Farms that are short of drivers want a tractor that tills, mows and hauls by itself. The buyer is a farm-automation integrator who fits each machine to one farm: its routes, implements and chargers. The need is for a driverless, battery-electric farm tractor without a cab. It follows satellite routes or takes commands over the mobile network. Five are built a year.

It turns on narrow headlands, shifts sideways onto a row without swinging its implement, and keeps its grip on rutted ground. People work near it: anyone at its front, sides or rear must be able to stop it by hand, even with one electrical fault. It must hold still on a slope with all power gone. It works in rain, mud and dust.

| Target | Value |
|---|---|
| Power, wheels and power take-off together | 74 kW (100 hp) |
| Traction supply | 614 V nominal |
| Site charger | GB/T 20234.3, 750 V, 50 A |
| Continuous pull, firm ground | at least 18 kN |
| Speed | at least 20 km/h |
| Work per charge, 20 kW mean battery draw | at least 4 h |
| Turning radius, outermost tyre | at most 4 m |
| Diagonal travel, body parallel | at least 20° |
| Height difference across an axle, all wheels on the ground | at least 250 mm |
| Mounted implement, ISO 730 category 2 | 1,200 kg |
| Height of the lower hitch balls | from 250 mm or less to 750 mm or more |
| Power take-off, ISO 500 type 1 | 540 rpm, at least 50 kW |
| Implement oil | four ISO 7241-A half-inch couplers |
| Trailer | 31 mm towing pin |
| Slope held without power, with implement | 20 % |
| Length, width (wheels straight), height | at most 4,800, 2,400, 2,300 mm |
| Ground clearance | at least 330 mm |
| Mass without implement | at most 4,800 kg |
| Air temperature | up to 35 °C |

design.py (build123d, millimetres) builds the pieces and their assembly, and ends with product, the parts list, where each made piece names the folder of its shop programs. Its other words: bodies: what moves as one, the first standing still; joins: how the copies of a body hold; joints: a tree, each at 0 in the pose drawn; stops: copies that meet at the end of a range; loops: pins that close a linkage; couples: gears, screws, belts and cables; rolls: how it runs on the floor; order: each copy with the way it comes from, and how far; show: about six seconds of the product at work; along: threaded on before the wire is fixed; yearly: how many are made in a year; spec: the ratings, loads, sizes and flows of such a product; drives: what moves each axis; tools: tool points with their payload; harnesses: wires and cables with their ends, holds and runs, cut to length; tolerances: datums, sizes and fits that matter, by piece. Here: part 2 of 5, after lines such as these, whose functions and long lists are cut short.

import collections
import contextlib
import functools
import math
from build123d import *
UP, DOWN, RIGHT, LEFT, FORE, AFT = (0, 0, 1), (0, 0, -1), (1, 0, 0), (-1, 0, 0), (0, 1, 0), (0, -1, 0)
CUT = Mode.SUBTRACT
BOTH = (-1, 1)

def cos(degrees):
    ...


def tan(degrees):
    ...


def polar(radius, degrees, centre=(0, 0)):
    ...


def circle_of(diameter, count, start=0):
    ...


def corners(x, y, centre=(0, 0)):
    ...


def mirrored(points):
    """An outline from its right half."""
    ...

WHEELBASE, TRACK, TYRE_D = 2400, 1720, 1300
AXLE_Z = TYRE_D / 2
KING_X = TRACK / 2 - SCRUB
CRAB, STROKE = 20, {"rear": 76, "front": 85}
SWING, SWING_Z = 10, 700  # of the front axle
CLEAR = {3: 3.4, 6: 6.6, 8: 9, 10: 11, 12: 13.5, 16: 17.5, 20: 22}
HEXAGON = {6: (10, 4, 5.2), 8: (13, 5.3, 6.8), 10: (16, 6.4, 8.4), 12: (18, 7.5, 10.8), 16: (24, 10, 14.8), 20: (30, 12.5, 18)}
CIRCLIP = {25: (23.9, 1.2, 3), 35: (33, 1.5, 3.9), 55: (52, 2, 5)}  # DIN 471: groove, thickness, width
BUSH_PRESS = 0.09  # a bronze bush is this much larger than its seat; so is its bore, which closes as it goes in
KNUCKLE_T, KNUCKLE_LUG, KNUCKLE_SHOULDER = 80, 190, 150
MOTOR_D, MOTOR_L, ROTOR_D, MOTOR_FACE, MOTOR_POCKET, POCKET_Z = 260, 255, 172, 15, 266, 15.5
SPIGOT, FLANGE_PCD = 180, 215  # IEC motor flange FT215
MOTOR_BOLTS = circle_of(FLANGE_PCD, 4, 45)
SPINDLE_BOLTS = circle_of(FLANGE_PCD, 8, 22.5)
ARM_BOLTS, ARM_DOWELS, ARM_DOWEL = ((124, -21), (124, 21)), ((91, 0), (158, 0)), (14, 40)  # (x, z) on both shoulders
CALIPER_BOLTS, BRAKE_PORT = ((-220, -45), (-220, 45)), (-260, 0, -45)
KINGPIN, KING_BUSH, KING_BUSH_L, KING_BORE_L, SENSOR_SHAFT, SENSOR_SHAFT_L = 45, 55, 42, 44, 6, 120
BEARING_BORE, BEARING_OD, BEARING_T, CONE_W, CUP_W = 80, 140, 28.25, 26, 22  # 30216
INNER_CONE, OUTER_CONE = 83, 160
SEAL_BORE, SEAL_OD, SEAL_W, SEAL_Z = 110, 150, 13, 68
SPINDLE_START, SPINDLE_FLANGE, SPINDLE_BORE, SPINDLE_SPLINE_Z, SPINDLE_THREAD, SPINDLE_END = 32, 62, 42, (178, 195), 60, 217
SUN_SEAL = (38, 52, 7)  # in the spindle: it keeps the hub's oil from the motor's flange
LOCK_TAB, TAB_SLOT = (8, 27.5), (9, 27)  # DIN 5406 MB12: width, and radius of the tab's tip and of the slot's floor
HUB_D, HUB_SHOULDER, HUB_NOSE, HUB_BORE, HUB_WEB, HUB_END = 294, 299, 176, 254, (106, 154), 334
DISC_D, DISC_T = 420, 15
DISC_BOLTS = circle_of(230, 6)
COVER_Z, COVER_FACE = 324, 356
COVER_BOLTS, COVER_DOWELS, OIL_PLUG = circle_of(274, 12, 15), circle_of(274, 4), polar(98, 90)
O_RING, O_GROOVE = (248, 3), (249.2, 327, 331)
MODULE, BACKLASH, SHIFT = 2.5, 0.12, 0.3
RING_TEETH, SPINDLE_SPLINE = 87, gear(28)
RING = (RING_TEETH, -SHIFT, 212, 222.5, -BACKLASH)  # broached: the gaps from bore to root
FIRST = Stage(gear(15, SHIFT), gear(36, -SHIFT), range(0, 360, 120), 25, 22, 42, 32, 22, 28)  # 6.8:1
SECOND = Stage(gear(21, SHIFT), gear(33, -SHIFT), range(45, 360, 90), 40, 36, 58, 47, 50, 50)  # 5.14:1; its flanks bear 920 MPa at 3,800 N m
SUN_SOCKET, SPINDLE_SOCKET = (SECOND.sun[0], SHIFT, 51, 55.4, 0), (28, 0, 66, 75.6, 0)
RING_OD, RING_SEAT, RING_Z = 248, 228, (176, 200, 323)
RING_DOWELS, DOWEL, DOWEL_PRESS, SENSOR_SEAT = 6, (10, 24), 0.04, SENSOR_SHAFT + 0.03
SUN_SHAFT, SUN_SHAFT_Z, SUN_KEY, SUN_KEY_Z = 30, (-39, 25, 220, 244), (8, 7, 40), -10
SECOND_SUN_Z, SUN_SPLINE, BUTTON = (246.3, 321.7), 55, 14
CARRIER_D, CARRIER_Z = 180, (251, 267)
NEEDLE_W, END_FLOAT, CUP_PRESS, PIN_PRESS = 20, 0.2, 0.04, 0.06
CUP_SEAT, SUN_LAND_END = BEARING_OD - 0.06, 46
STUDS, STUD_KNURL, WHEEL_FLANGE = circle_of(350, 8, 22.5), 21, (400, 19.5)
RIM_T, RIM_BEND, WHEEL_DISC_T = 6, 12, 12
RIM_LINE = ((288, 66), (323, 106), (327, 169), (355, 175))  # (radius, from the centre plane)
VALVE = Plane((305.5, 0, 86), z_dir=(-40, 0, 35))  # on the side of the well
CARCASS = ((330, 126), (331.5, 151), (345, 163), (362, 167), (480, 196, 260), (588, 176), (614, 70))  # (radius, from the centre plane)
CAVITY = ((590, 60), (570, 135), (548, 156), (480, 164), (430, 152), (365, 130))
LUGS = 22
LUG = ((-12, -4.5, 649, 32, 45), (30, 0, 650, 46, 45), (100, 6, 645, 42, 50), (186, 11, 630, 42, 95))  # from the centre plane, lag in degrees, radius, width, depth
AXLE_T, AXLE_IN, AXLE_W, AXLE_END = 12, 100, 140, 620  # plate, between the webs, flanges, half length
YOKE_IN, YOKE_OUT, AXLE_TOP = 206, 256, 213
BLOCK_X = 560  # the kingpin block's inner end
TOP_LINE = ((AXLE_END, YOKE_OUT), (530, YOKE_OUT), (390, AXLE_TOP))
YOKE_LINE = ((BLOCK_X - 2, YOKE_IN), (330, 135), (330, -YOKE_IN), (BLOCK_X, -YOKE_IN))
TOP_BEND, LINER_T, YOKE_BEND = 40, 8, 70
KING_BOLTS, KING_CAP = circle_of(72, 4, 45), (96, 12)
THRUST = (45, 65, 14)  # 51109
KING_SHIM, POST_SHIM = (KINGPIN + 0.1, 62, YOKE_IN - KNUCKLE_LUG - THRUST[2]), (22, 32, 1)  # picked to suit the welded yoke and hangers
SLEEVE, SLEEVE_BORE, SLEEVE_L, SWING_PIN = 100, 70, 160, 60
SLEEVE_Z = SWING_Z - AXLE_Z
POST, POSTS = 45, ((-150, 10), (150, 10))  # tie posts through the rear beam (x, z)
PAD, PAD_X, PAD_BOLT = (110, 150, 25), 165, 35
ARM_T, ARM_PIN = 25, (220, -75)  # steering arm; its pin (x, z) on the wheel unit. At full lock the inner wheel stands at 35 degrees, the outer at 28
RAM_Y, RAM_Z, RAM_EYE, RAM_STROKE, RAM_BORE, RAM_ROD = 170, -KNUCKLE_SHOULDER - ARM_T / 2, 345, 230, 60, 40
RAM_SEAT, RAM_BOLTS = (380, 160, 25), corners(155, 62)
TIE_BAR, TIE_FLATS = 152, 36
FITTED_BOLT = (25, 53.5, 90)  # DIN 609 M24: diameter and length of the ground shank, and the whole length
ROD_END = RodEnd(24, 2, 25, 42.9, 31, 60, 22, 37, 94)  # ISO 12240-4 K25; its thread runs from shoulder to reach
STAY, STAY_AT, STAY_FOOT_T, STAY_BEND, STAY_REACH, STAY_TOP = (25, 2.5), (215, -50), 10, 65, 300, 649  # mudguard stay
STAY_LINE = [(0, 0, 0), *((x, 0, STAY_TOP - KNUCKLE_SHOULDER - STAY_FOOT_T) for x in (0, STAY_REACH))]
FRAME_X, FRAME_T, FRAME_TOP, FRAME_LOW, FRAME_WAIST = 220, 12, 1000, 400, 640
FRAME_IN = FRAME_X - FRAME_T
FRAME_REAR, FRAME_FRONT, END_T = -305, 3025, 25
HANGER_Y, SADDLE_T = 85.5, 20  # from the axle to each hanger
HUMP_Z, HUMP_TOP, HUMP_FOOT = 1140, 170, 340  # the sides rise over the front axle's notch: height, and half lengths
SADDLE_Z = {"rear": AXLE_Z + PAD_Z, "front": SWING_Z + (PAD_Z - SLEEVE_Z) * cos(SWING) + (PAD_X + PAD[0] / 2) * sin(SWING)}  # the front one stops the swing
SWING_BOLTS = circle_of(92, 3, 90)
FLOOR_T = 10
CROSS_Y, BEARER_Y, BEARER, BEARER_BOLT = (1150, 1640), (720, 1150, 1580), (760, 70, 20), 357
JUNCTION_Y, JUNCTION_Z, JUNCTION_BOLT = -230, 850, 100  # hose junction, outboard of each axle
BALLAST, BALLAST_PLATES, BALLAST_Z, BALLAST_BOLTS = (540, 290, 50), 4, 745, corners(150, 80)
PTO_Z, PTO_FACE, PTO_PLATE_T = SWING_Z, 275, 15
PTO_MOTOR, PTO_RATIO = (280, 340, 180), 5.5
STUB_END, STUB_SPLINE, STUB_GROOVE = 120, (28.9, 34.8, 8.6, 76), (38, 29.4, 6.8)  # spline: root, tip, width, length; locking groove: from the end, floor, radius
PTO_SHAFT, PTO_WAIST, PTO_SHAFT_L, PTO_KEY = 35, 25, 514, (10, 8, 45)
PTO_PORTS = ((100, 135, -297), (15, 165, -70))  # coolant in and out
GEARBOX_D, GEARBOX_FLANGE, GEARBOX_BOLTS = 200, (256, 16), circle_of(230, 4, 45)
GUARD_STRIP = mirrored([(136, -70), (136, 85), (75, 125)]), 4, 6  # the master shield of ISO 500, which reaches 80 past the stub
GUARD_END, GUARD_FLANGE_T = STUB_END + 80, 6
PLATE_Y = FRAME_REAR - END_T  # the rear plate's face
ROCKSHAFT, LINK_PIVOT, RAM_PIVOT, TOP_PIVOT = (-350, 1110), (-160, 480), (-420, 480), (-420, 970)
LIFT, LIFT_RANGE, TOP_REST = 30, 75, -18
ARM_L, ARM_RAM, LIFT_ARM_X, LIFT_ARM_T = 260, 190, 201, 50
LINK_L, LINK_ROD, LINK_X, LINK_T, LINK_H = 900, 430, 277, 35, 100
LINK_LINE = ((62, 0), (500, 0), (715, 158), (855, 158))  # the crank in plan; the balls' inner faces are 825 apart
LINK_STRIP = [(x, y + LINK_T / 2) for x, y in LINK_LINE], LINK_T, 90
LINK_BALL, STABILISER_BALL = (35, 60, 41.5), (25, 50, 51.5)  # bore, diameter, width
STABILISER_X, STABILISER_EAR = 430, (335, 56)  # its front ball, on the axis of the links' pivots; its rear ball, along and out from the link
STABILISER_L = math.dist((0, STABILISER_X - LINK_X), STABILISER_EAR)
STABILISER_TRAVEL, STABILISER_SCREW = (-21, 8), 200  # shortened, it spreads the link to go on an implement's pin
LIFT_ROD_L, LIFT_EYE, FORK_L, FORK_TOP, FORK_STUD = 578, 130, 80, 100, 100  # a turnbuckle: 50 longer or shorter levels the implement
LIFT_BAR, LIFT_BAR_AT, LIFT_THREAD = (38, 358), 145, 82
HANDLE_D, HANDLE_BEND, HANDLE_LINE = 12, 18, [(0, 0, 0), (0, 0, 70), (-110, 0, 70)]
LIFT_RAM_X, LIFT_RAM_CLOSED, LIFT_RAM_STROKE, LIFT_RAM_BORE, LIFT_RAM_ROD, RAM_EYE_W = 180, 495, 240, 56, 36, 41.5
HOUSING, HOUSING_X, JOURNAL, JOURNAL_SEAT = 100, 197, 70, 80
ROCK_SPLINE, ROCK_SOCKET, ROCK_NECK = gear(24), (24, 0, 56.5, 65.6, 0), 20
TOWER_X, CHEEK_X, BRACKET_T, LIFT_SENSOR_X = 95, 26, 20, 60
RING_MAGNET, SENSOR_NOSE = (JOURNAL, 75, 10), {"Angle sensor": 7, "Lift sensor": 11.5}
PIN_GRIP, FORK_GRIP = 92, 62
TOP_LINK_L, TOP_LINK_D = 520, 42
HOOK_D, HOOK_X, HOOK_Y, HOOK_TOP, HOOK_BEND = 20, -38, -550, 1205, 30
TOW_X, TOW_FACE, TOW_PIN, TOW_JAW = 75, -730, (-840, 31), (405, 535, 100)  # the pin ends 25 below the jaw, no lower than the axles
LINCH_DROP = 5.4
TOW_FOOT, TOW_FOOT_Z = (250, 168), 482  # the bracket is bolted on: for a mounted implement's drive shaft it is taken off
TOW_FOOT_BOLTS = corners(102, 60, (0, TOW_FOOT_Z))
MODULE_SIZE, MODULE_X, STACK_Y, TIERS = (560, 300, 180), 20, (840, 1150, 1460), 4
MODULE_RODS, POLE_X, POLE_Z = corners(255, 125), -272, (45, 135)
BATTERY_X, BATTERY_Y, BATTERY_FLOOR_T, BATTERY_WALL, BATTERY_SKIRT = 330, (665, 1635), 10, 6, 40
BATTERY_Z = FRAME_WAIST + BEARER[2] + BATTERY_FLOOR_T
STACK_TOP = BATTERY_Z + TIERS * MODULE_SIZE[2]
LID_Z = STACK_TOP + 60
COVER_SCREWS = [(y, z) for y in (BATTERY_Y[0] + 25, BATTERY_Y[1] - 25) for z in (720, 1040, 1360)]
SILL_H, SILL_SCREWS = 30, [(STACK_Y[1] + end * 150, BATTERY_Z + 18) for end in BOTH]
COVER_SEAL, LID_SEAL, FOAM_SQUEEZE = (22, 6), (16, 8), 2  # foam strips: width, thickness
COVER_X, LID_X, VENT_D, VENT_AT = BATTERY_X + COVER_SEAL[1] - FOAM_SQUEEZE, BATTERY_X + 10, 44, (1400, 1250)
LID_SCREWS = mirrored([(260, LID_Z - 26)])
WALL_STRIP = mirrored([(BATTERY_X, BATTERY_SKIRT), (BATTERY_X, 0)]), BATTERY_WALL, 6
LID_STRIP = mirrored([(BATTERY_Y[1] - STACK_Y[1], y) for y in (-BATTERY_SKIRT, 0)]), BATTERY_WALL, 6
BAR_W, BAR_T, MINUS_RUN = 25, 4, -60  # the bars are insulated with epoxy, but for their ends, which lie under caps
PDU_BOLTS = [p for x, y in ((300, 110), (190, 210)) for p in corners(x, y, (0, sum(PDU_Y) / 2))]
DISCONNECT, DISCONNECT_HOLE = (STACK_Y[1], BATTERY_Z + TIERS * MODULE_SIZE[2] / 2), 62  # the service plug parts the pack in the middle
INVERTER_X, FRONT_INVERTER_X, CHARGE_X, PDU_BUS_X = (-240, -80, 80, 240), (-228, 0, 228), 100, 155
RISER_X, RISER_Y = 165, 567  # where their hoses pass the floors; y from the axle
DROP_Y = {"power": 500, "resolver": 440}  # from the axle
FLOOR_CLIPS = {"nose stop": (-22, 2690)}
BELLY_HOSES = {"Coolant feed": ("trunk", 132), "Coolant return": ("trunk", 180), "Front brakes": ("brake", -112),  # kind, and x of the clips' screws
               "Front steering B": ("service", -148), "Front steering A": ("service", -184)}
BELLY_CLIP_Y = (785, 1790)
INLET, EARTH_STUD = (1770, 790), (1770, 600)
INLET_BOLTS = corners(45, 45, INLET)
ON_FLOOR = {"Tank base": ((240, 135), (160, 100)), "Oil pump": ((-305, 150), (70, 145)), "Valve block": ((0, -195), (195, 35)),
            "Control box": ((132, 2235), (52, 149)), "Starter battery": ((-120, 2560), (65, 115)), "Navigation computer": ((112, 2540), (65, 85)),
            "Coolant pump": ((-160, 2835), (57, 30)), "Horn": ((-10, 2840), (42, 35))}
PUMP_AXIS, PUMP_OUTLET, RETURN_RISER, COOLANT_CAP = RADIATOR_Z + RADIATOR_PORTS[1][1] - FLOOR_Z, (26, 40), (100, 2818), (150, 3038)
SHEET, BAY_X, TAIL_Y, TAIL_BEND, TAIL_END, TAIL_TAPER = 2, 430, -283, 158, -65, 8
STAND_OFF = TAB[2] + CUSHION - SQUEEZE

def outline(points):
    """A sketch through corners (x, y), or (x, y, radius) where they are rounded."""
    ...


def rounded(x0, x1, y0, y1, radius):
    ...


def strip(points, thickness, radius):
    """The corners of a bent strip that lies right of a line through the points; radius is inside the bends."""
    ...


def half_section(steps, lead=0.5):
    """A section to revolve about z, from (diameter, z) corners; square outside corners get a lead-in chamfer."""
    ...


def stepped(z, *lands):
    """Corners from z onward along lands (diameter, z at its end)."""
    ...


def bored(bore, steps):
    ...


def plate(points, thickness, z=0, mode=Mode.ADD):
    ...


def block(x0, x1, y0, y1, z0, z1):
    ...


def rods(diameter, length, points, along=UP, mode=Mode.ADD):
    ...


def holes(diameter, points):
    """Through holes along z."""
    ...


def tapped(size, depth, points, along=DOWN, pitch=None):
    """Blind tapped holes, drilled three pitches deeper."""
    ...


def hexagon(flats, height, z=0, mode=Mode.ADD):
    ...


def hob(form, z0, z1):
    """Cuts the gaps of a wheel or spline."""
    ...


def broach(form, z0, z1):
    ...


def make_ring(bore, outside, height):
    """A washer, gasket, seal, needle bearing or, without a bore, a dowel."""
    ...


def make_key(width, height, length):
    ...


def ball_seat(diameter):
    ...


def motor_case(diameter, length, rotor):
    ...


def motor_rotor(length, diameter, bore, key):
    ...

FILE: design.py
def make_wheel_motor_rotor():
    return motor_rotor(MOTOR_L, ROTOR_D, SUN_SHAFT, SUN_KEY[0])


def spindle_section():
    inside = stepped(SPINDLE_START, (SUN_SEAL[1], SPINDLE_START + SUN_SEAL[2]), (SPINDLE_BORE, SPINDLE_END))
    return half_section(stepped(
        SPINDLE_START, (SPIGOT - 0.12, KNUCKLE_T / 2), (250, SPINDLE_FLANGE), (SEAL_BORE, INNER_CONE), (BEARING_BORE - 0.02, OUTER_CONE - 2), (63, SPINDLE_SPLINE_Z[0]),
        (SPINDLE_SPLINE[3], SPINDLE_SPLINE_Z[1]), (SPINDLE_THREAD - 3, SPINDLE_SPLINE_Z[1] + 4), (SPINDLE_THREAD, SPINDLE_END)) + inside[::-1], 1)


def make_spindle():
    width, floor = TAB_SLOT
    slot = make_key(width, 10, 2 * (SPINDLE_END - SPINDLE_SPLINE_Z[1] - 0.5))
    with BuildPart() as spindle:
        revolve(spindle_section(), Axis.Z)
        hob(SPINDLE_SPLINE, *SPINDLE_SPLINE_Z)
        add(Plane((floor, 0, SPINDLE_END), x_dir=UP, z_dir=RIGHT).location * slot, mode=CUT)
        holes(CLEAR[16], SPINDLE_BOLTS)
    return spindle.part


def make_tab_washer():
    with BuildPart() as washer:
        add(make_ring(SPINDLE_THREAD + 0.3, 73, 1.5))
        add(block(LOCK_TAB[1], 35, -LOCK_TAB[0] / 2, LOCK_TAB[0] / 2, 0, 1.5))
        with Locations((0, 0, 0.75)), PolarLocations(39, 17):
            Box(8, 6.5, 1.5)  # the one that meets a slot of the nut is bent into it
    return washer.part


def make_spindle_nut():
    with BuildPart() as nut:
        add(make_ring(SPINDLE_THREAD, 80, 11))
        with PolarLocations(40, 4):
            Box(6, 7, 30, mode=CUT)
    return nut.part


def make_bearing_cup():
    with BuildPart() as cup:
        revolve(half_section([(119.2, 0), (BEARING_OD, 0), (BEARING_OD, CUP_W), (131.6, CUP_W)], 1), Axis.Z)
    return cup.part


def make_bearing_cone():
    with BuildPart() as cone:
        front = BEARING_T - CONE_W
        revolve(half_section([(BEARING_BORE, front), (120.4, front), (131.5, CUP_W), (108, CUP_W + 2), (108, BEARING_T), (BEARING_BORE, BEARING_T)], 1.5), Axis.Z)
    return cone.part


def hub_section():
    inside = stepped(SEAL_Z - 2, (SEAL_OD, SEAL_Z + SEAL_W), (CUP_SEAT, INNER_CONE + BEARING_T), (126, OUTER_CONE - BEARING_T), (CUP_SEAT, HUB_WEB[1]), (HUB_BORE, HUB_END))
    return half_section(stepped(SEAL_Z - 2, (HUB_NOSE, HUB_WEB[0]), (HUB_SHOULDER, HUB_WEB[1]), (HUB_D, HUB_END)) + inside[::-1], 1)


def make_hub():
    with BuildPart() as hub:
        revolve(hub_section(), Axis.Z)
        tapped(12, 24, [(*p, HUB_WEB[0]) for p in DISC_BOLTS], UP)
        tapped(10, 22, [(*p, HUB_END) for p in COVER_BOLTS])
        rods(DOWEL[0] - DOWEL_PRESS, 15, [(*p, HUB_END) for p in COVER_DOWELS], DOWN, CUT)
    return hub.part


def make_wheel_flange():
    with BuildPart() as flange:
        rods(*WHEEL_FLANGE, [(0, 0)])
        holes(HUB_D + 0.3, [(0, 0)])
        holes(STUD_KNURL, STUDS)
    return flange.part


def make_wheel_stud():
    with BuildPart() as stud:
        revolve(half_section(bored(0, stepped(-8, (30, 0), (STUD_KNURL + 0.04, 18), (20, 60)))), Axis.Z)
    return stud.part


def make_wheel_nut():
    with BuildPart() as nut:
        rods(42, 5, [(0, 0)])
        hexagon(30, 22)
        holes(20, [(0, 0)])
    return nut.part


def make_brake_disc():
    with BuildPart() as disc:
        rods(DISC_D, DISC_T, [(0, 0)])
        holes(HUB_NOSE + 0.3, [(0, 0)])
        holes(CLEAR[12], DISC_BOLTS)
    return disc.part


def make_caliper():
    with BuildPart() as caliper:
        plate([(-165, -72, 10), (-165, 72, 10), (-245, 72, 20), (-262, 0, 150), (-245, -72, 20)], 98, KNUCKLE_T / 2)
        rods(DISC_D + 8, DISC_T + 1, [(0, 0, HUB_WEB[0] + 0.5)], DOWN, CUT)
        rods(16, 36, [(*p, KNUCKLE_T / 2) for p in CALIPER_BOLTS], UP, CUT)
        rods(16, 110, [BRAKE_PORT])
    return caliper.part


def radial_holes(diameter, depth, press=0):
    """The dowel holes between ring gear and ring carrier."""
    for x, y in circle_of(diameter, RING_DOWELS):
        rods(DOWEL[0] - press, depth, [(x, y, (RING_Z[0] + RING_Z[1]) / 2)], (-x, -y, 0), CUT)


def ring_carrier_section():
    inside = stepped(OUTER_CONE, (BEARING_BORE + 1, SPINDLE_SPLINE_Z[0]), (SPINDLE_SOCKET[2], RING_Z[1]))
    return half_section(stepped(OUTER_CONE, (104, RING_Z[0]), (RING_SEAT - 0.15, RING_Z[1])) + inside[::-1], 1)


def make_ring_carrier():
    with BuildPart() as carrier:
        revolve(ring_carrier_section(), Axis.Z)
        broach(SPINDLE_SOCKET, SPINDLE_SPLINE_Z[0], RING_Z[1])
        radial_holes(RING_SEAT, 18, DOWEL_PRESS)
    return carrier.part


def ring_gear_section():
    return half_section(stepped(RING_Z[0], (RING_OD, RING_Z[2])) + stepped(RING_Z[0], (RING_SEAT, RING_Z[1]), (RING[2], RING_Z[2]))[::-1])


def make_ring_gear():
    with BuildPart() as ring:
        revolve(ring_gear_section(), Axis.Z)
        radial_holes(RING_OD, 12)
        broach(RING, *RING_Z[1:])
    return ring.part


def sun_shaft_section():
    return half_section(bored(0, stepped(SUN_SHAFT_Z[0], (SUN_SHAFT - 0.02, SUN_SHAFT_Z[1]), (SUN_SEAL[0], SUN_LAND_END), (32, SUN_SHAFT_Z[2]), (FIRST.sun[3], SUN_SHAFT_Z[3]))))


def keyed(shaft, key, z):
    """Where a parallel key lies in a shaft along z, standing 3 proud."""
    return Plane((shaft / 2 + 3 - key[1], 0, z), x_dir=UP, z_dir=RIGHT).location


def make_sun_shaft():
    with BuildPart() as shaft:
        revolve(sun_shaft_section(), Axis.Z)
        hob(FIRST.sun, *SUN_SHAFT_Z[2:])
        add(keyed(SUN_SHAFT, SUN_KEY, SUN_KEY_Z) * make_key(*SUN_KEY), mode=CUT)
    return shaft.part


def second_sun_section():
    groove, clip, _ = CIRCLIP[SUN_SPLINE]
    return half_section(bored(BUTTON, stepped(SECOND_SUN_Z[0], (SUN_SPLINE, CARRIER_Z[0] - clip - 0.1), (groove, CARRIER_Z[0]), (SUN_SPLINE, CARRIER_Z[1]), (SECOND.sun[3], SECOND_SUN_Z[1]))))


def make_second_sun():
    with BuildPart() as sun:
        revolve(second_sun_section(), Axis.Z)
        hob(SECOND.sun, *SECOND_SUN_Z)
    return sun.part


def make_thrust_button():
    with BuildPart() as button:
        revolve(half_section(bored(0, stepped(-10, (BUTTON + 0.04, 0), (26, 2)))), Axis.Z)
    return button.part


def planet_centres(stage):
    return [polar(MODULE * (stage.sun[0] + stage.planet[0]) / 2, angle) for angle in stage.angles]


def first_carrier_section():
    return half_section(bored(SUN_SOCKET[2], stepped(CARRIER_Z[0], (CARRIER_D, CARRIER_Z[1] - 0.1))), 1)


def make_first_carrier():
    with BuildPart() as carrier:
        revolve(first_carrier_section(), Axis.Z)
        broach(SUN_SOCKET, *CARRIER_Z)
        holes(FIRST.seat, planet_centres(FIRST))
    return carrier.part


def planet_section(stage):
    boss = [(48, stage.length)] if stage.length > stage.face else []
    return half_section(bored(stage.bore - CUP_PRESS, stepped(0, (stage.planet[3], stage.face), *boss)))


def planet(stage):
    with BuildPart() as wheel:
        revolve(planet_section(stage), Axis.Z)
        hob(stage.planet, 0, stage.face)
    return wheel.part


def planet_pin(stage, seat):
    """A headed pin; its shoulder, at z = 0, stops on the carrier."""
    journal = 1 + stage.length + 2 * END_FLOAT
    with BuildPart() as pin:
        revolve(half_section(bored(0, stepped(-journal - 3, (stage.head, -journal), (stage.pin - 0.03, 0), (stage.seat + PIN_PRESS, seat)))), Axis.Z)
    return pin.part


def make_first_planet():
    return planet(FIRST)


def make_second_planet():
    return planet(SECOND)


def make_first_planet_pin():
    return planet_pin(FIRST, CARRIER_Z[1] - CARRIER_Z[0] - 1)


def make_second_planet_pin():
    return planet_pin(SECOND, COVER_FACE - COVER_Z - 1)


def hub_cover_section():
    spigot = HUB_BORE - 0.08
    return half_section(bored(0, stepped(COVER_Z, (spigot, O_GROOVE[1]), O_GROOVE[::2], (spigot, HUB_END), (HUB_D, COVER_FACE))), 1)


def make_hub_cover():
    """The second planet carrier, which closes the hub and turns it."""
    with BuildPart() as cover:
        revolve(hub_cover_section(), Axis.Z)
        holes(SECOND.seat, planet_centres(SECOND))
        holes(CLEAR[10], COVER_BOLTS)
        holes(DOWEL[0] + 0.03, COVER_DOWELS)
        holes(16, [OIL_PLUG])
    return cover.part


def make_o_ring():
    with BuildPart() as ring:
        Torus((O_GROOVE[0] + HUB_BORE) / 4, O_RING[1] / 2)
    return ring.part


def make_oil_plug():
    with BuildPart() as plug:
        revolve(half_section(bored(0, stepped(-12, (16, 0), (21, 3)))), Axis.Z)
        hexagon(8, 8, -5, CUT)
    return plug.part


# ---------------------------------------------------------------- wheel

def make_rim():
    with BuildPart() as rim:
        revolve(Plane.XZ * outline(strip([*((r, -z) for r, z in RIM_LINE[::-1]), *RIM_LINE], RIM_T, RIM_BEND)), Axis.Z)
        rods(16, 4 * RIM_T, [VALVE.offset(-2 * RIM_T).origin], VALVE.z_dir, CUT)
    return rim.part


def make_wheel_disc():
    """It is welded into the well of the rim, outside the air chamber."""
    with BuildPart() as disc:
        rods(2 * RIM_LINE[0][0] - 0.2, WHEEL_DISC_T, [(0, 0)])
        holes(HUB_D + 1, [(0, 0)])
        holes(CLEAR[20], STUDS)
    return disc.part


def make_tyre_valve():
    with BuildPart() as valve:
        revolve(half_section([(0, -10), (21, -10), (21, -RIM_T), (16.4, -RIM_T), (16.4, 0), (19, 1), (9, 22), (9, 38), (0, 38)]), Axis.Z)
    return valve.part


def make_tyre():
    with BuildPart() as tyre:
        far = lambda points: [(p[0], -p[1], *p[2:]) for p in points[::-1]]
        revolve(Plane.XZ * outline([*CARCASS, *far(CARCASS), *far(CAVITY), *CAVITY]), Axis.Z)
        lugs = []
        for side in BOTH:
            rings = [[Vector(*polar(top, lag), side * z) + Vector(-drop, edge * (w / 2 + drop / 5)) for drop, edge in ((foot, -1), (0, -1), (0, 1), (foot, 1))]
                     for z, lag, top, w, foot in LUG]
            walls = [(a[k - 1], a[k], b[k], b[k - 1]) for a, b in zip(rings, rings[1:]) for k in range(4)]
            bar = Solid(Shell([Face(Wire.make_polygon(points)) for points in (rings[0], *walls, rings[-1])]))
            lugs += [Rot(0, 0, (k + (side > 0) / 2) * 360 / LUGS) * bar for k in range(LUGS)]
        add(lugs)
    return tyre.part


# ---------------------------------------------------------------- axle and steering

def make_axle_web():
    (x0, z0), (x1, z1), (x2, z2), _ = YOKE_LINE
    with BuildPart() as web:
        plate(mirrored([(*TOP_LINE[2], TOP_BEND + AXLE_T), (*TOP_LINE[1], TOP_BEND), TOP_LINE[0], (AXLE_END, YOKE_IN), (x0, z0 - 8), (x1 + 8, z1 - 6, YOKE_BEND - 8),
                        (x2 + 8, z2 + 8, YOKE_BEND - 8), (x0, z2 + 8), (AXLE_END, -YOKE_IN), (AXLE_END, -YOKE_OUT)]), AXLE_T)
        holes(SLEEVE + 0.3, [(0, SLEEVE_Z)])
        holes(POST + 0.3, POSTS)
    return web.part


def make_axle_top():
    with BuildPart() as flange:
        plate(strip(mirrored(TOP_LINE), AXLE_T, TOP_BEND), AXLE_W, -AXLE_W / 2)
    return flange.part


def make_axle_bottom():
    with BuildPart() as flange:
        plate(rounded(-AXLE_END, AXLE_END, -AXLE_W / 2, AXLE_W / 2, 6), AXLE_T)
        holes(16, [(0, 0)])  # drain
    return flange.part


def make_yoke_liner():
    with BuildPart() as liner:
        plate(strip(YOKE_LINE, LINER_T, YOKE_BEND), AXLE_IN, -AXLE_IN / 2)
    return liner.part


def block_outline():
    return [(BLOCK_X - KING_X, -AXLE_IN / 2), (AXLE_IN / 2, -AXLE_IN / 2, 48), (AXLE_IN / 2, AXLE_IN / 2, 48), (BLOCK_X - KING_X, AXLE_IN / 2)]


def make_kingpin_block():
    with BuildPart() as lug:
        plate(block_outline(), YOKE_OUT - YOKE_IN)
        holes(KINGPIN, [(0, 0)])
        chamfer(lug.edges().filter_by(lambda e: e.is_closed).sort_by(Axis.Z)[-1], 1)
        tapped(10, 22, [(*p, YOKE_OUT - YOKE_IN) for p in KING_BOLTS])
    return lug.part


def kingpin_section():
    return half_section(bored(0, stepped(KNUCKLE_LUG - KING_BUSH_L - YOKE_OUT, (KINGPIN - 0.05, 0), KING_CAP)), 1)


def make_kingpin():
    with BuildPart() as pin:
        revolve(kingpin_section(), Axis.Z)
        holes(CLEAR[10], KING_BOLTS)
    return pin.part


def make_sensor_kingpin():
    """Its bore takes the shaft of the angle sensor."""
    with BuildPart() as pin:
        add(make_kingpin())
        holes(9, [(0, 0)])
        rods(10, 10, [(0, 0, KING_CAP[1])], DOWN, CUT)
    return pin.part


def make_thrust_race():
    """Housing washer with the caged balls."""
    with BuildPart() as race:
        revolve(half_section(bored(THRUST[0] + 2, stepped(0, (THRUST[1], 4), (THRUST[1] - 2, THRUST[2] - 4.02)))), Axis.Z)
    return race.part


def hall_sensor(name):
    with BuildPart() as sensor:
        revolve(half_section(bored(0, stepped(-SENSOR_NOSE[name], (10, 0), (16, 3), (28, 22)))), Axis.Z)
        rods(12, 28, [(0, 0, 14)], RIGHT)
    return sensor.part


def make_axle_sleeve():
    with BuildPart() as sleeve:
        revolve(half_section(bored(SLEEVE_BORE, stepped(-SLEEVE_L / 2, (SLEEVE, SLEEVE_L / 2))), 1), Axis.Z)
    return sleeve.part


def flanged_bush(bore, seat, flange):
    with BuildPart() as bush:
        revolve(half_section(bored(bore + BUSH_PRESS, stepped(-50, (seat + BUSH_PRESS, 0), (96, flange)))), Axis.Z)
    return bush.part


def make_swing_bush():
    return flanged_bush(SWING_PIN, SLEEVE_BORE, HANGER_Y - SLEEVE_L / 2 - 0.4)


def swing_pin_section():
    return half_section(bored(0, stepped(-2 * (HANGER_Y + END_T) - 3, (SWING_PIN - 0.08, 0), (118, 12))), 1)


def make_swing_pin():
    with BuildPart() as pin:
        revolve(swing_pin_section(), Axis.Z)
        holes(CLEAR[12], SWING_BOLTS)
        rods(10, 10, [(0, 0, 12)], DOWN, CUT)  # grease, from a nipple to the room between the bushes
        rods(9, HANGER_Y + END_T, [(0, 0, 12)], DOWN, CUT)
        rods(5, SWING_PIN, [(-SWING_PIN / 2, 0, 20 - HANGER_Y - END_T)], RIGHT, CUT)
    return pin.part


def make_tie_post():
    with BuildPart() as post:
        Cylinder(POST / 2, 2 * HANGER_Y - POST_SHIM[2])
        for end in BOTH:
            tapped(20, 32, [(0, 0, end * (HANGER_Y - POST_SHIM[2] / 2))], (0, 0, -end))
    return post.part


def make_axle_pad():
    with BuildPart() as pad:
        plate(rounded(-PAD[0] / 2, PAD[0] / 2, -PAD[1] / 2, PAD[1] / 2, 10), PAD[2])
        holes(20, [(0, -PAD_BOLT), (0, PAD_BOLT)])
    return pad.part


def make_ram_seat():
    with BuildPart() as seat:
        plate(rounded(-RAM_SEAT[0] / 2, RAM_SEAT[0] / 2, -RAM_SEAT[1] / 2, RAM_SEAT[1] / 2, 12), RAM_SEAT[2])
        plate(rounded(-110, 110, -40, 40, 30), RAM_SEAT[2], mode=CUT)
        holes(16, RAM_BOLTS)
    return seat.part


def make_steering_cylinder():
    """Along x, with its feet toward -y and its ports up."""
    foot = AXLE_IN / 2 + AXLE_T + RAM_SEAT[2] - RAM_Y
    with BuildPart() as barrel:
        rods(RAM_BORE + 15, 370, [(-185, 0)], RIGHT)
        for x in {x for x, _ in RAM_BOLTS}:
            add([block(x - 25, x + 25, foot, foot + 20, -80, 80), block(x - 25, x + 25, foot, -20, -30, 30)])
            rods(26, 60, [(0.8 * x, 0)])
        rods(CLEAR[16], 20, [(x, foot, z) for x, z in RAM_BOLTS], FORE, CUT)
        rods(RAM_BORE, RAM_STROKE + 50, [(-RAM_STROKE / 2 - 25, 0)], RIGHT, CUT)
        rods(RAM_ROD + 0.1, 400, [(-200, 0)], RIGHT, CUT)
    return barrel.part


def make_steering_rod():
    with BuildPart() as ram:
        rods(RAM_ROD, 2 * RAM_EYE - 70, [(35 - RAM_EYE, 0)], RIGHT)
        rods(RAM_BORE - 0.1, 50, [(-25, 0)], RIGHT)
        for end in BOTH:
            plate([(end * (RAM_EYE - 38), -26), (end * (RAM_EYE + 27), -26, 25), (end * (RAM_EYE + 27), 26, 25), (end * (RAM_EYE - 38), 26)], ARM_T, -ARM_T / 2)
            holes(FITTED_BOLT[0], [(end * RAM_EYE, 0)])
    return ram.part


def make_steering_arm():
    with BuildPart() as arm:
        plate([(76, -38, 5), (140, -38, 20), (216, -120, 28), (264, -74, 28), (175, 38, 50), (76, 38, 5)], ARM_T, -ARM_T / 2)
        holes(CLEAR[16], ARM_BOLTS)
        holes(ARM_DOWEL[0] + 0.03, ARM_DOWELS)
        holes(FITTED_BOLT[0], [ARM_PIN])
    return arm.part


def make_tie_rod():
    with BuildPart() as bar:
        hexagon(TIE_FLATS, TIE_BAR, -TIE_BAR / 2)
        for end in BOTH:
            tapped(ROD_END.size, 48, [(0, 0, end * TIE_BAR / 2)], (0, 0, -end), ROD_END.pitch)
    return bar.part


def make_stay_foot():
    with BuildPart() as foot:
        plate([(76, -38, 5), (150, -38), (240, -90, 22), (240, -15, 22), (165, 38, 30), (76, 38, 5)], STAY_FOOT_T, -STAY_FOOT_T / 2)
        holes(CLEAR[16], ARM_BOLTS)
        holes(12, [STAY_AT])  # drains the stay
    return foot.part


def make_mudguard_stay():
    with BuildPart() as stay:
        with BuildLine():
            FilletPolyline(*STAY_LINE, radius=STAY_BEND)
        with BuildSketch():
            Circle(STAY[0] / 2)
            Circle(STAY[0] / 2 - STAY[1], mode=CUT)
        sweep()
    return stay.part


# ---------------------------------------------------------------- frame

def make_frame_side():
    notch = lambda y, axle: [(y - HANGER_Y, SADDLE_Z[axle] + SADDLE_T), (y + HANGER_Y, SADDLE_Z[axle] + SADDLE_T)]
    with BuildPart() as side:
        plate([(FRAME_REAR, FRAME_LOW), (-HANGER_Y, FRAME_LOW, 20), *notch(0, "rear"), (HANGER_Y, 600), (240, 600, 60), (240, FRAME_LOW, 10), (1880, FRAME_LOW, 100),
               (2120, 612, 100), (WHEELBASE - HANGER_Y, 612), *notch(WHEELBASE, "front"), (WHEELBASE + HANGER_Y, 612), (FRAME_FRONT, 612), (FRAME_FRONT, FRAME_TOP),
               *((WHEELBASE + y, *rest) for y, *rest in mirrored([(HUMP_FOOT, FRAME_TOP, 40), (HUMP_TOP, HUMP_Z, 100)])),
               (1690, FRAME_TOP, 20), (1660, FRAME_WAIST, 18), (640, FRAME_WAIST, 18), (630, FRAME_TOP, 10), (FRAME_REAR, FRAME_TOP)], FRAME_T)
        holes(50, [LINK_PIVOT])  # for the pin of the lower link
        for y in (JUNCTION_Y, WHEELBASE - JUNCTION_Y):
            plate(rounded(y - 55, y + 55, JUNCTION_Z - 35, JUNCTION_Z + 25, 25), FRAME_T, mode=CUT)
        holes(6, [p for axle in STROKE for p in clip_screws(axle).values()] + INLET_BOLTS)
        holes(8, [EARTH_STUD])
    return side.part


def make_rear_plate():
    with BuildPart() as end:
        plate(rounded(-FRAME_X - 10, FRAME_X + 10, FRAME_LOW - 10, FRAME_TOP, 15), END_T)
        holes(GEARBOX_D + 0.5, [(0, PTO_Z)])
        holes(12, [(x, PTO_Z + z) for x, z in GEARBOX_BOLTS])
        holes(20, TOW_FOOT_BOLTS)
        holes(46, [(x, AXLE_Z + z) for x, z in POSTS])  # for the socket wrench
    return end.part


def make_front_plate():
    with BuildPart() as end:
        plate(rounded(-FRAME_X - 10, FRAME_X + 10, 600, FRAME_TOP, 10), END_T)
        holes(20, [(x, BALLAST_Z + z) for x, z in BALLAST_BOLTS])
        holes(140, [(0, SWING_Z)])  # for the swing pin
    return end.part


def make_hanger():
    with BuildPart() as hanger:
        plate(mirrored([(FRAME_IN, 620), (FRAME_IN, 945)]), END_T)
        holes(SWING_PIN, [(0, SWING_Z)])
        chamfer(hanger.edges().filter_by(GeomType.CIRCLE).sort_by(Axis.Z)[-1], 1)
        holes(12, [(x, SWING_Z + z) for x, z in SWING_BOLTS])
        holes(CLEAR[20], [(x, AXLE_Z + z) for x, z in POSTS])
        plate(rounded(-130, 130, 765, 865, 45), END_T, mode=CUT)
    return hanger.part


def make_axle_saddle():
    with BuildPart() as saddle:
        plate(rounded(-FRAME_X - 15, FRAME_X + 15, 0.2 - HANGER_Y, HANGER_Y - 0.2, 8), SADDLE_T)
        holes(CLEAR[20], corners(PAD_X, PAD_BOLT))
    return saddle.part


def make_motor_plate():
    with BuildPart() as wall:
        plate(mirrored([(FRAME_IN, 560), (FRAME_IN, 880)]), PTO_PLATE_T)
        holes(SPIGOT + 0.3, [(0, PTO_Z)])
        holes(CLEAR[12], [(x, PTO_Z + z) for x, z in MOTOR_BOLTS])
        holes(6, [(x, PTO_Z) for _, x in BELLY_HOSES.values()])
    return wall.part


def make_cross_plate():
    with BuildPart() as wall:
        plate(mirrored([(FRAME_IN, FRAME_LOW), (FRAME_IN, FRAME_WAIST)]), FRAME_T)
        plate(rounded(-185, 185, FRAME_LOW + 25, FRAME_WAIST - 40, 25), FRAME_T, mode=CUT)
    return wall.part


def make_belly_plate():
    with BuildPart() as belly:
        plate(rounded(-FRAME_X - 10, FRAME_X + 10, 280, 1820, 15), FLOOR_T)
        holes(200, [(0, y) for y in (520, 900, 1400)])
        holes(6, [(x, y) for _, x in BELLY_HOSES.values() for y in BELLY_CLIP_Y])
    return belly.part


def make_battery_bearer():
    with BuildPart() as bearer:
        plate(rounded(-BEARER[0] / 2, BEARER[0] / 2, -BEARER[1] / 2, BEARER[1] / 2, 10), BEARER[2])
        holes(12, [(-BEARER_BOLT, 0), (BEARER_BOLT, 0)])
    return bearer.part


def floor_holes(front):
    for (x, y), (dx, dy) in ON_FLOOR.values():
        if (y > WHEELBASE / 2) == front:
            holes(8, corners(dx, dy, (x, y)))
    holes(8, [(side * JUNCTION_BOLT, WHEELBASE - JUNCTION_Y if front else JUNCTION_Y) for side in BOTH])
    holes(50, mirrored([(RISER_X, WHEELBASE - RISER_Y if front else RISER_Y)]))


def make_rear_floor():
    edge, end = BAY_X - SHEET - STAND_OFF, TAIL_Y + SHEET + STAND_OFF
    with BuildPart() as floor:
        plate(mirrored([(edge, end, TAIL_BEND - STAND_OFF), (edge, 300, 30), (FRAME_X, 390, 30), (FRAME_X, 618)]), FLOOR_T)
        plate(rounded(-180, 180, 105, 222, 20), FLOOR_T, mode=CUT)  # hoses
        plate(rounded(-95, 95, -200, -80, 20), FLOOR_T, mode=CUT)  # for a spanner on the hose junction
        plate(rounded(30, 130, 400, 550, 30), FLOOR_T, mode=CUT)  # cables of the power take-off
        holes(46, corners(PAD_X, PAD_BOLT))  # for the socket wrench
        floor_holes(False)
    return floor.part


def make_front_floor():
    with BuildPart() as floor:
        hump = [(x, WHEELBASE + end * (HUMP_FOOT + 16)) for end in BOTH for x in (FRAME_X + 10, FRAME_IN - 0.2)[::-end]]
        plate(mirrored([(FRAME_X, 1720), (FRAME_X, 2010), *hump, (FRAME_X + 10, FRAME_FRONT + 10)]), FLOOR_T)
        plate(rounded(-150, 150, 2704, 2770, 30), FLOOR_T, mode=CUT)  # for a spanner on the hose junction
        holes(56, [RETURN_RISER])
        holes(42, [Vector(ON_FLOOR["Coolant pump"][0]) + Vector(PUMP_OUTLET)])
        floor_holes(True)
        holes(6, FLOOR_CLIPS.values())
    return floor.part


def make_ballast():
    with BuildPart() as weight:
        plate(rounded(-BALLAST[0] / 2, BALLAST[0] / 2, -BALLAST[1] / 2, BALLAST[1] / 2, 70), BALLAST[2])
        holes(CLEAR[20], BALLAST_BOLTS)
    return weight.part


# ---------------------------------------------------------------- power take-off

def make_pto_motor():
    """Along z toward the rear, y up."""
    with BuildPart() as motor:
        motor_case(*PTO_MOTOR)
        rods(12, 24, MOTOR_BOLTS, DOWN, CUT)
        add(block(20, 125, 90, 150, -270, -130))
        for (kind, y), gland in zip(DROP_Y.items(), (40, 18)):
            rods(gland, 20, [(INVERTER_X[2], 150, PTO_FACE - y)], FORE)
        rods(22, 55, PTO_PORTS, AFT)
    return motor.part


def make_pto_motor_rotor():
    return motor_rotor(*PTO_MOTOR[1:], PTO_SHAFT, PTO_KEY[0])


def pto_keys():
    return [keyed(PTO_SHAFT, PTO_KEY, z) for z in (28, PTO_SHAFT_L - 28)]


def pto_shaft_section():
    """A quill: its waist bends by as much as the welded frame sets motor and gearbox out of line."""
    end = PTO_SHAFT - 0.04
    return half_section(bored(0, stepped(0, (end, 60)) + stepped(75, (PTO_WAIST, PTO_SHAFT_L - 75)) + stepped(PTO_SHAFT_L - 60, (end, PTO_SHAFT_L))))


def make_pto_shaft():
    with BuildPart() as shaft:
        revolve(pto_shaft_section(), Axis.Z)
        add([place * make_key(*PTO_KEY) for place in pto_keys()], mode=CUT)
    return shaft.part


def make_pto_gearbox():
    """Along z toward the rear, from the face of the rear plate."""
    with BuildPart() as case:
        revolve(half_section(stepped(-194, (120, -165), (GEARBOX_D, 0), GEARBOX_FLANGE, (100, 34)) + stepped(-194, (55.1, -170), (80.1, -100), (150.1, -40), (50.1, 34))[::-1], 1), Axis.Z)
        holes(CLEAR[12], GEARBOX_BOLTS)
    return case.part


def make_pto_gearbox_input():
    with BuildPart() as sun:
        revolve(half_section(bored(0, stepped(-194, (55, -169.9), (80, -100)))), Axis.Z)
        rods(PTO_SHAFT, 55.2, [(0, 0, -194)], UP, CUT)
        add(block(0, PTO_SHAFT / 2 + 3.3, -PTO_KEY[0] / 2, PTO_KEY[0] / 2, -194, -139), mode=CUT)
    return sun.part

def make_pto_stub():
    (root, tip, width, length), (lock, floor, radius) = STUB_SPLINE, STUB_GROOVE
    with BuildSketch(Plane.XY.offset(STUB_END)) as splines:
        with PolarLocations(tip / 4, 6):
            Rectangle(tip / 2 + 2, width)
        Circle(tip / 2, mode=Mode.INTERSECT)
        Circle(root / 2)
    with BuildPart() as stub:
        revolve(half_section(bored(0, stepped(-99.9, (150, -40.1), (50, STUB_END - length)))), Axis.Z)
        extrude(splines.sketch, length, dir=DOWN)
        with Locations((0, 0, STUB_END - lock)):
            Torus(floor / 2 + radius, radius, mode=CUT)
        revolve(half_section([(root - 1, STUB_END), (tip + 1, STUB_END - 7), (tip + 1, STUB_END)], 0), Axis.Z, mode=CUT)
    return stub.part


def make_pto_guard():
    with BuildPart() as guard:
        plate(strip(*GUARD_STRIP), GUARD_END - GEARBOX_FLANGE[1] - GUARD_FLANGE_T)
    return guard.part


def make_guard_flange():
    with BuildPart() as flange:
        plate(mirrored([(100, -105, 20), (143, -78, 10), (143, 89, 12), (77, 132, 12)]), GUARD_FLANGE_T)
        holes(110, [(0, 0)])
        holes(CLEAR[12], GEARBOX_BOLTS)
    return flange.part


# ---------------------------------------------------------------- hitch

def make_tower_rib():
    y, z = ROCKSHAFT
    with BuildPart() as rib:
        plate([(PLATE_Y, 850), (PLATE_Y, FRAME_TOP), (FRAME_REAR, FRAME_TOP), (y + 58, 1050), (y + 58, z - 22), (y - 70, z - 22), (y - 70, 1045, 40), (PLATE_Y - 20, 850)], BRACKET_T)
        holes(HOUSING, [ROCKSHAFT])
    return rib.part


def housing_section():
    inside = stepped(-HOUSING_X, (JOURNAL_SEAT, 52 - HOUSING_X), (76, HOUSING_X - 52), (JOURNAL_SEAT, HOUSING_X))
    return half_section(stepped(-HOUSING_X, (HOUSING, HOUSING_X)) + inside[::-1], 1)


def make_rockshaft_housing():
    with BuildPart() as housing:
        revolve(housing_section(), Axis.Z)
        rods(10, 20, [(0, HOUSING / 2, z) for z in (0, LIFT_SENSOR_X)], AFT, CUT)  # grease nipple and angle sensor
    return housing.part


def make_rockshaft_bush():
    return flanged_bush(JOURNAL, JOURNAL_SEAT, LIFT_ARM_X - HOUSING_X - 0.3)


def rockshaft_section():
    end, neck = LIFT_ARM_X + LIFT_ARM_T - 0.5, LIFT_ARM_X + ROCK_NECK
    return half_section(bored(0, stepped(-end, (ROCK_SPLINE[3], -neck), (53, -LIFT_ARM_X), (JOURNAL - 0.12, LIFT_ARM_X), (53, neck), (ROCK_SPLINE[3], end))), 1)


def make_rockshaft():
    with BuildPart() as shaft:
        revolve(rockshaft_section(), Axis.Z)
        for end in BOTH:
            hob(ROCK_SPLINE, *sorted((end * (LIFT_ARM_X + ROCK_NECK), end * (LIFT_ARM_X + LIFT_ARM_T))))
            tapped(16, 30, [(0, 0, end * (LIFT_ARM_X + LIFT_ARM_T - 0.5))], (0, 0, -end))
    return shaft.part


def make_lift_arm():
    with BuildPart() as arm:
        plate([(-56, -58, 52), (ARM_RAM, -42, 200), (ARM_L + 32, -26, 24), (ARM_L + 32, 26, 24), (ARM_RAM, 42, 200), (-56, 58, 52)], LIFT_ARM_T)
        holes(ROCK_SOCKET[2], [(0, 0)])
        broach(ROCK_SOCKET, 0, LIFT_ARM_T)
        holes(35, [(ARM_RAM, 0)])
        holes(25, [(ARM_L, 0)])
    return arm.part


def make_end_washer():
    with BuildPart() as washer:
        rods(80, 10, [(0, 0)])
        holes(CLEAR[16], [(0, 0)])
    return washer.part


def hitch_pin(size, grip):
    groove, clip, _ = CIRCLIP[size]
    with BuildPart() as pin:
        revolve(half_section(bored(0, stepped(-grip - 7, (size - 0.08, -grip - clip - 0.4), (groove, -grip - 0.3), (size - 0.08, 0), (size + 9, 6)))), Axis.Z)
    return pin.part


def make_cylinder_pin():
    return hitch_pin(35, PIN_GRIP)


def make_link_pin():
    return hitch_pin(25, PIN_GRIP)


def make_fork_pin():
    return hitch_pin(25, FORK_GRIP)


def make_rod_spacer():
    return make_ring(25.2, 33, LINK_X - ROD_END.ball_w / 2 - LIFT_ARM_X - LIFT_ARM_T)


def make_cylinder_lug():
    y, z = RAM_PIVOT
    with BuildPart() as lug:
        plate([(PLATE_Y, z - 75), (PLATE_Y, z + 34), (y - 40, z + 30, 30), (y - 40, z - 45, 40)], END_T)
        holes(35.3, [RAM_PIVOT])
    return lug.part


def make_top_link_cheek():
    y, z = TOP_PIVOT
    with BuildPart() as cheek:
        plate([(PLATE_Y, z - 100), (PLATE_Y, z + 25), (y - 36, z + 40, 32), (y - 36, z - 40, 32)], BRACKET_T)
        holes(25.3, [TOP_PIVOT])
    return cheek.part


def make_lift_cylinder():
    """Along x from its lower pin, which lies along z."""
    with BuildPart() as barrel:
        plate([(-35, -35, 30), (42, -30), (42, 30), (-35, 35, 30)], RAM_EYE_W, -RAM_EYE_W / 2)
        rods(LIFT_RAM_BORE + 16, 352, [(42, 0)], RIGHT)
        add(block(70, 105, 30, 78, -14, 14))  # port elbow with the holding valve
        rods(LIFT_RAM_BORE, LIFT_RAM_STROKE + 45, [(64, 0)], RIGHT, CUT)
        rods(LIFT_RAM_ROD + 0.1, 100, [(300, 0)], RIGHT, CUT)
        holes(35.1, [(0, 0)])
    return barrel.part


def make_lift_cylinder_rod():
    """Along -x from its upper pin."""
    with BuildPart() as ram:
        plate([(35, -37, 30), (35, 37, 30), (-42, 24), (-42, -24)], RAM_EYE_W, -RAM_EYE_W / 2)
        rods(LIFT_RAM_ROD, LIFT_RAM_CLOSED - 104, [(-40, 0)], LEFT)
        rods(LIFT_RAM_BORE - 0.1, 45, [(64 - LIFT_RAM_CLOSED, 0)], RIGHT)
        holes(35.1, [(0, 0)])
    return ram.part


def axle_lug(low, high, radius, pin, thickness):
    """A lug behind the rear beam, from its foot between two heights to the axis of the lower links."""
    (y, z), web = LINK_PIVOT, -AXLE_IN / 2 - AXLE_T
    with BuildPart() as lug:
        plate([(web, low), (web, high), (y + 12, z + radius, radius), (y - radius, z + radius, radius - 6), (y - radius, z - radius + 10, radius)], thickness)
        holes(pin + 0.3, [LINK_PIVOT])
    return lug.part


def make_link_lug():
    return axle_lug(402, 560, 38, LINK_BALL[0], END_T)


def make_stabiliser_lug():
    return axle_lug(398, 452, 30, STABILISER_BALL[0], BRACKET_T)


def make_lower_link():
    """Along x from its pivot, cranked toward +y."""
    with BuildPart() as link:
        plate(strip(*LINK_STRIP), LINK_H, -LINK_H / 2)
        rods(25, 2 * LINK_T, [(LINK_ROD, -LINK_T)], FORE, CUT)
    return link.part


def make_link_joint():
    root, radius = LINK_LINE[0][0], 43
    with BuildPart() as housing:
        plate([(root, -radius), (root, radius), (-radius, radius, radius - 1), (-radius, -radius, radius - 1)], 20, -10)
        ball_seat(LINK_BALL[1])
    return housing.part


def make_link_ear():
    x, y = STABILISER_EAR
    with BuildPart() as ear:
        plate([(x - 60, LINK_T / 2), (x + 32, LINK_T / 2), (x + 28, y + 27, 24), (x - 22, y + 27, 24)], BRACKET_T)
        holes(STABILISER_BALL[0] + 0.3, [STABILISER_EAR])
    return ear.part


def stabiliser_eye(reach):
    Cylinder(32, 23)
    rods(22, reach - 20, [(20, 0)], RIGHT)
    ball_seat(STABILISER_BALL[1])


def make_stabiliser_tube():
    """Along x from its ball."""
    tip, (short, long) = STABILISER_L - STABILISER_SCREW, STABILISER_TRAVEL
    with BuildPart() as tube:
        stabiliser_eye(70)
        rods(40, 190, [(65, 0)], RIGHT)
        extrude(Plane.YZ.offset(140) * outline(circle_of(41 / cos(30), 6)), 40)  # spanner flats
        rods(30.1, long - short + 40, [(tip + short, 0)], RIGHT, CUT)
        rods(27.1, STABILISER_SCREW, [(tip, 0)], RIGHT, CUT)
    return tube.part


def make_stabiliser_screw():
    with BuildPart() as screw:
        stabiliser_eye(60)
        rods(27, STABILISER_SCREW - 55, [(55, 0)], RIGHT)
        rods(30, 40, [(STABILISER_SCREW, 0)], LEFT)
    return screw.part


def make_ball_end():
    with BuildPart() as end:
        plate([(LINK_LINE[-1][0] - LINK_L, -38), (42, -42, 38), (42, 42, 38), (LINK_LINE[-1][0] - LINK_L, 38)], 32, -16)
        Sphere(28)
        Box(200, 200, 45, mode=Mode.INTERSECT)
        holes(28.7, [(0, 0)])
    return end.part


def make_lift_fork():
    """Along x from its pin, which lies along y."""
    gap, outside = LINK_T / 2 + 1, FORK_GRIP / 2
    with BuildPart() as fork:
        plate([(-30, -outside), (FORK_TOP, -outside, 5), (FORK_TOP, outside, 5), (-30, outside), (-30, gap), (FORK_L, gap, 4), (FORK_L, -gap, 4), (-30, -gap)], 50, -25)
        rods(25, FORK_GRIP, [(0, -outside)], FORE, CUT)
    return fork.part


def make_fork_stud():
    """Its thread is left-handed."""
    with BuildPart() as stud:
        revolve(half_section(bored(0, stepped(0, (34, 12), (ROD_END.size - 3, 17), (ROD_END.size, FORK_STUD))), 1), Axis.Z)
    return stud.part


def make_lift_rod():
    """The turnbuckle's sleeve, tapped left-handed below and right-handed above."""
    with BuildPart() as bar:
        rods(*LIFT_BAR, [(0, 0)])
        for z, way in ((0, UP), (LIFT_BAR[1], DOWN)):
            tapped(ROD_END.size, LIFT_THREAD, [(0, 0, z)], way, ROD_END.pitch)
    return bar.part


def make_levelling_handle():
    with BuildPart() as handle:
        with BuildLine():
            FilletPolyline(*HANDLE_LINE, radius=HANDLE_BEND)
        with BuildSketch():
            Circle(HANDLE_D / 2)
        sweep()
    return handle.part


def make_top_link():
    """A turnbuckle between two ball ends, along x."""
    with BuildPart() as link:
        rods(27, TOP_LINK_L - 50, [(25, 0)], RIGHT)
        rods(TOP_LINK_D, TOP_LINK_L - 180, [(90, 0)], RIGHT)
        rods(62, 14, [(TOP_LINK_L - 90, 0)], RIGHT)
        rods(12, 130, [(TOP_LINK_L / 2 + 30, 0, -65)])
        with Locations((0, 0), (TOP_LINK_L, 0)):
            Cylinder(34, 30)
            Cylinder(20, 51)
        holes(25.2, [(0, 0)])
        holes(25.7, [(TOP_LINK_L, 0)])
    return link.part


def hook_line():
    rest = TOP_PIVOT[1] + (TOP_PIVOT[0] - HOOK_Y) * tan(TOP_REST) - (TOP_LINK_D + HOOK_D) / 2 / cos(TOP_REST)
    return [(HOOK_X, ROCKSHAFT[0], ROCKSHAFT[1] + HOUSING / 2), (HOOK_X, ROCKSHAFT[0], HOOK_TOP), (HOOK_X, HOOK_Y, HOOK_TOP), (HOOK_X, HOOK_Y, rest), (50, HOOK_Y, rest)]


def make_top_link_hook():
    with BuildPart() as hook:
        with BuildLine():
            FilletPolyline(*hook_line(), radius=HOOK_BEND)
        with BuildSketch(Plane(hook_line()[0])):
            Circle(HOOK_D / 2)
        sweep()
    return hook.part


def make_tow_foot():
    x, z = (size / 2 for size in TOW_FOOT)
    with BuildPart() as base:
        plate(rounded(-x, x, TOW_FOOT_Z - z, TOW_FOOT_Z + z, 12), END_T)
        holes(CLEAR[20], TOW_FOOT_BOLTS)
    return base.part


def make_tow_cheek():
    with BuildPart() as cheek:
        plate([(PLATE_Y - END_T, 410), (PLATE_Y - END_T, 555), (TOW_FACE + END_T, TOW_JAW[1]), (TOW_FACE + END_T, TOW_JAW[0])], BRACKET_T)
    return cheek.part


def make_tow_plate():
    with BuildPart() as end:
        plate(rounded(-TOW_X - 12, TOW_X + 12, TOW_JAW[0] - 10, TOW_JAW[1] + 10, 8), END_T)
    return end.part


def make_tow_jaw():
    low, high, width = TOW_JAW
    throat, tip = TOW_FACE - 45, TOW_PIN[0] - 45
    with BuildPart() as jaw:
        plate([(TOW_FACE, low), (TOW_FACE, high), (tip, high, 8), (tip, high - 30, 14), (throat, high - 30, 25), (throat, low + 30, 25),
               (tip, low + 30, 14), (tip, low, 8)], width, -width / 2)
        rods(TOW_PIN[1] + 1, high - low, [(TOW_PIN[0], low)], FORE, CUT)
    return jaw.part


def tow_pin_section():
    return half_section(bored(0, stepped(TOW_JAW[0] - TOW_JAW[1] - 25, (TOW_PIN[1], 0), (48, 22))), 1)


def make_tow_pin():
    with BuildPart() as pin:
        revolve(tow_pin_section(), Axis.Z)
        rods(8.5, 40, [(-20, 0, TOW_JAW[0] - TOW_JAW[1] - LINCH_DROP)], RIGHT, CUT)
    return pin.part


def make_linch_ring():
    """It lies folded over the end of the pin that it keeps, toward +x."""
    with BuildPart() as ring:
        with Locations(Location((1, 0, -20), (0, 90, 0))):
            Torus(25.5, 1.7)
    return ring.part


def make_linch_pin():
    with BuildPart() as pin:
        revolve(half_section(bored(0, stepped(-42, (8, 0), (10.4, 10)))), Axis.Z)
        rods(4.6, 12, [(1, -6, 5.2)], FORE, CUT)
    return pin.part


# ---------------------------------------------------------------- battery

def stack_rods():
    return [(MODULE_X + x, middle + y) for middle in STACK_Y for x, y in MODULE_RODS]


def make_stack_rod():
    with BuildPart() as rod:
        rods(10, STACK_TOP + 15 - BATTERY_Z + BATTERY_FLOOR_T, [(0, 0)], DOWN)
    return rod.part


def make_battery_floor():
    with BuildPart() as floor:
        plate(rounded(-BEARER[0] / 2, BEARER[0] / 2, BATTERY_Y[0] - 5, BATTERY_Y[1] + 5, 12), BATTERY_FLOOR_T)
        holes(CLEAR[12], [(side * BEARER_BOLT, y) for side in BOTH for y in BEARER_Y])
        holes(10, stack_rods())
    return floor.part


def make_battery_wall():
    with BuildPart() as wall:
        plate(strip(*WALL_STRIP), LID_Z - BATTERY_Z - LID_STRIP[2])
        rods(6, 2 * BATTERY_X, [(-BATTERY_X, y - BATTERY_Y[0], z - BATTERY_Z) for y, z in COVER_SCREWS[:3]], RIGHT, CUT)
        rods(6, BATTERY_WALL, [(x, 0, z - BATTERY_Z) for x, z in LID_SCREWS], FORE, CUT)
    return wall.part


def make_battery_cover():
    with BuildPart() as cover:
        plate(rounded(BATTERY_Y[0] + 8, BATTERY_Y[1] - 8, BATTERY_Z + 6, LID_Z - LID_SEAL[1] + FOAM_SQUEEZE, 3), SHEET)
        holes(CLEAR[6], COVER_SCREWS + SILL_SCREWS)
        holes(VENT_D, [VENT_AT])
    return cover.part


def make_terminal_cover():
    with BuildPart() as cover:
        add(make_battery_cover())
        holes(DISCONNECT_HOLE, [DISCONNECT])
    return cover.part


def make_service_disconnect():
    """Its lugs lie on two poles, at z = 0; its plug, with a lever, stands out of the cover."""
    poles = [(0, side * POLE_Z[0]) for side in BOTH]
    with BuildPart() as unit:
        add(bus_bar(*poles))
        revolve(half_section(bored(0, stepped(0, (DISCONNECT_HOLE - 5.6, 100))), 2), Axis.Z)
        add(block(-8, 8, -25, 25, 99, 122))
    return unit.part


def make_pole_cap():
    with BuildPart() as cap:
        revolve(half_section(bored(0, stepped(0, (BAR_W + 3, 9))), 1), Axis.Z)
        hexagon(HEXAGON[8][0] - 0.4, HEXAGON[8][1] + 0.5, mode=CUT)
    return cap.part


def make_battery_sill():
    y0, y1 = BATTERY_Y[0] + BATTERY_SKIRT, BATTERY_Y[1] - BATTERY_SKIRT
    with BuildPart() as sill:
        add(block(y0, y1, BATTERY_Z, BATTERY_Z + SILL_H, 0, BATTERY_WALL))
        holes(6, SILL_SCREWS)
    return sill.part


def make_cover_seal():
    """Down both walls and along the sill; the cover's upper edge presses into the seal of the lid."""
    width, thickness = COVER_SEAL
    y0, y1, z = COVER_SCREWS[0][0], COVER_SCREWS[-1][0], SILL_SCREWS[0][1]
    with BuildPart() as seal:
        add(block(y0 - width / 2, y1 + width / 2, z - width / 2, LID_Z - LID_SEAL[1], 0, thickness))
        add(block(y0 + width / 2, y1 - width / 2, z + width / 2, LID_Z, 0, thickness), mode=CUT)
        holes(CLEAR[6], COVER_SCREWS + SILL_SCREWS)
    return seal.part


def make_lid_seal():
    width, thickness = LID_SEAL
    with BuildPart() as seal:
        for inset, mode in ((0, Mode.ADD), (width, CUT)):
            add(block(inset - LID_X, LID_X - inset, BATTERY_Y[0] + 3 + inset, BATTERY_Y[1] - 3 - inset, -thickness, 0), mode=mode)
    return seal.part


def make_battery_lid():
    """Its section in x (forward from the middle stack) and y (up); z runs to the right."""
    with BuildPart() as lid:
        plate(strip(*LID_STRIP), 2 * LID_X, -LID_X)
        rods(CLEAR[6], 1200, [(-600, z - LID_Z, x) for x, z in LID_SCREWS], RIGHT, CUT)
        rods(6, BATTERY_WALL, [(y - STACK_Y[1], 0, x) for x, y in PDU_BOLTS], FORE, CUT)
        rods(48, BATTERY_WALL, [(y - STACK_Y[1], 0, POLE_X + 14) for y in STACK_Y[1:]], FORE, CUT)
    return lid.part
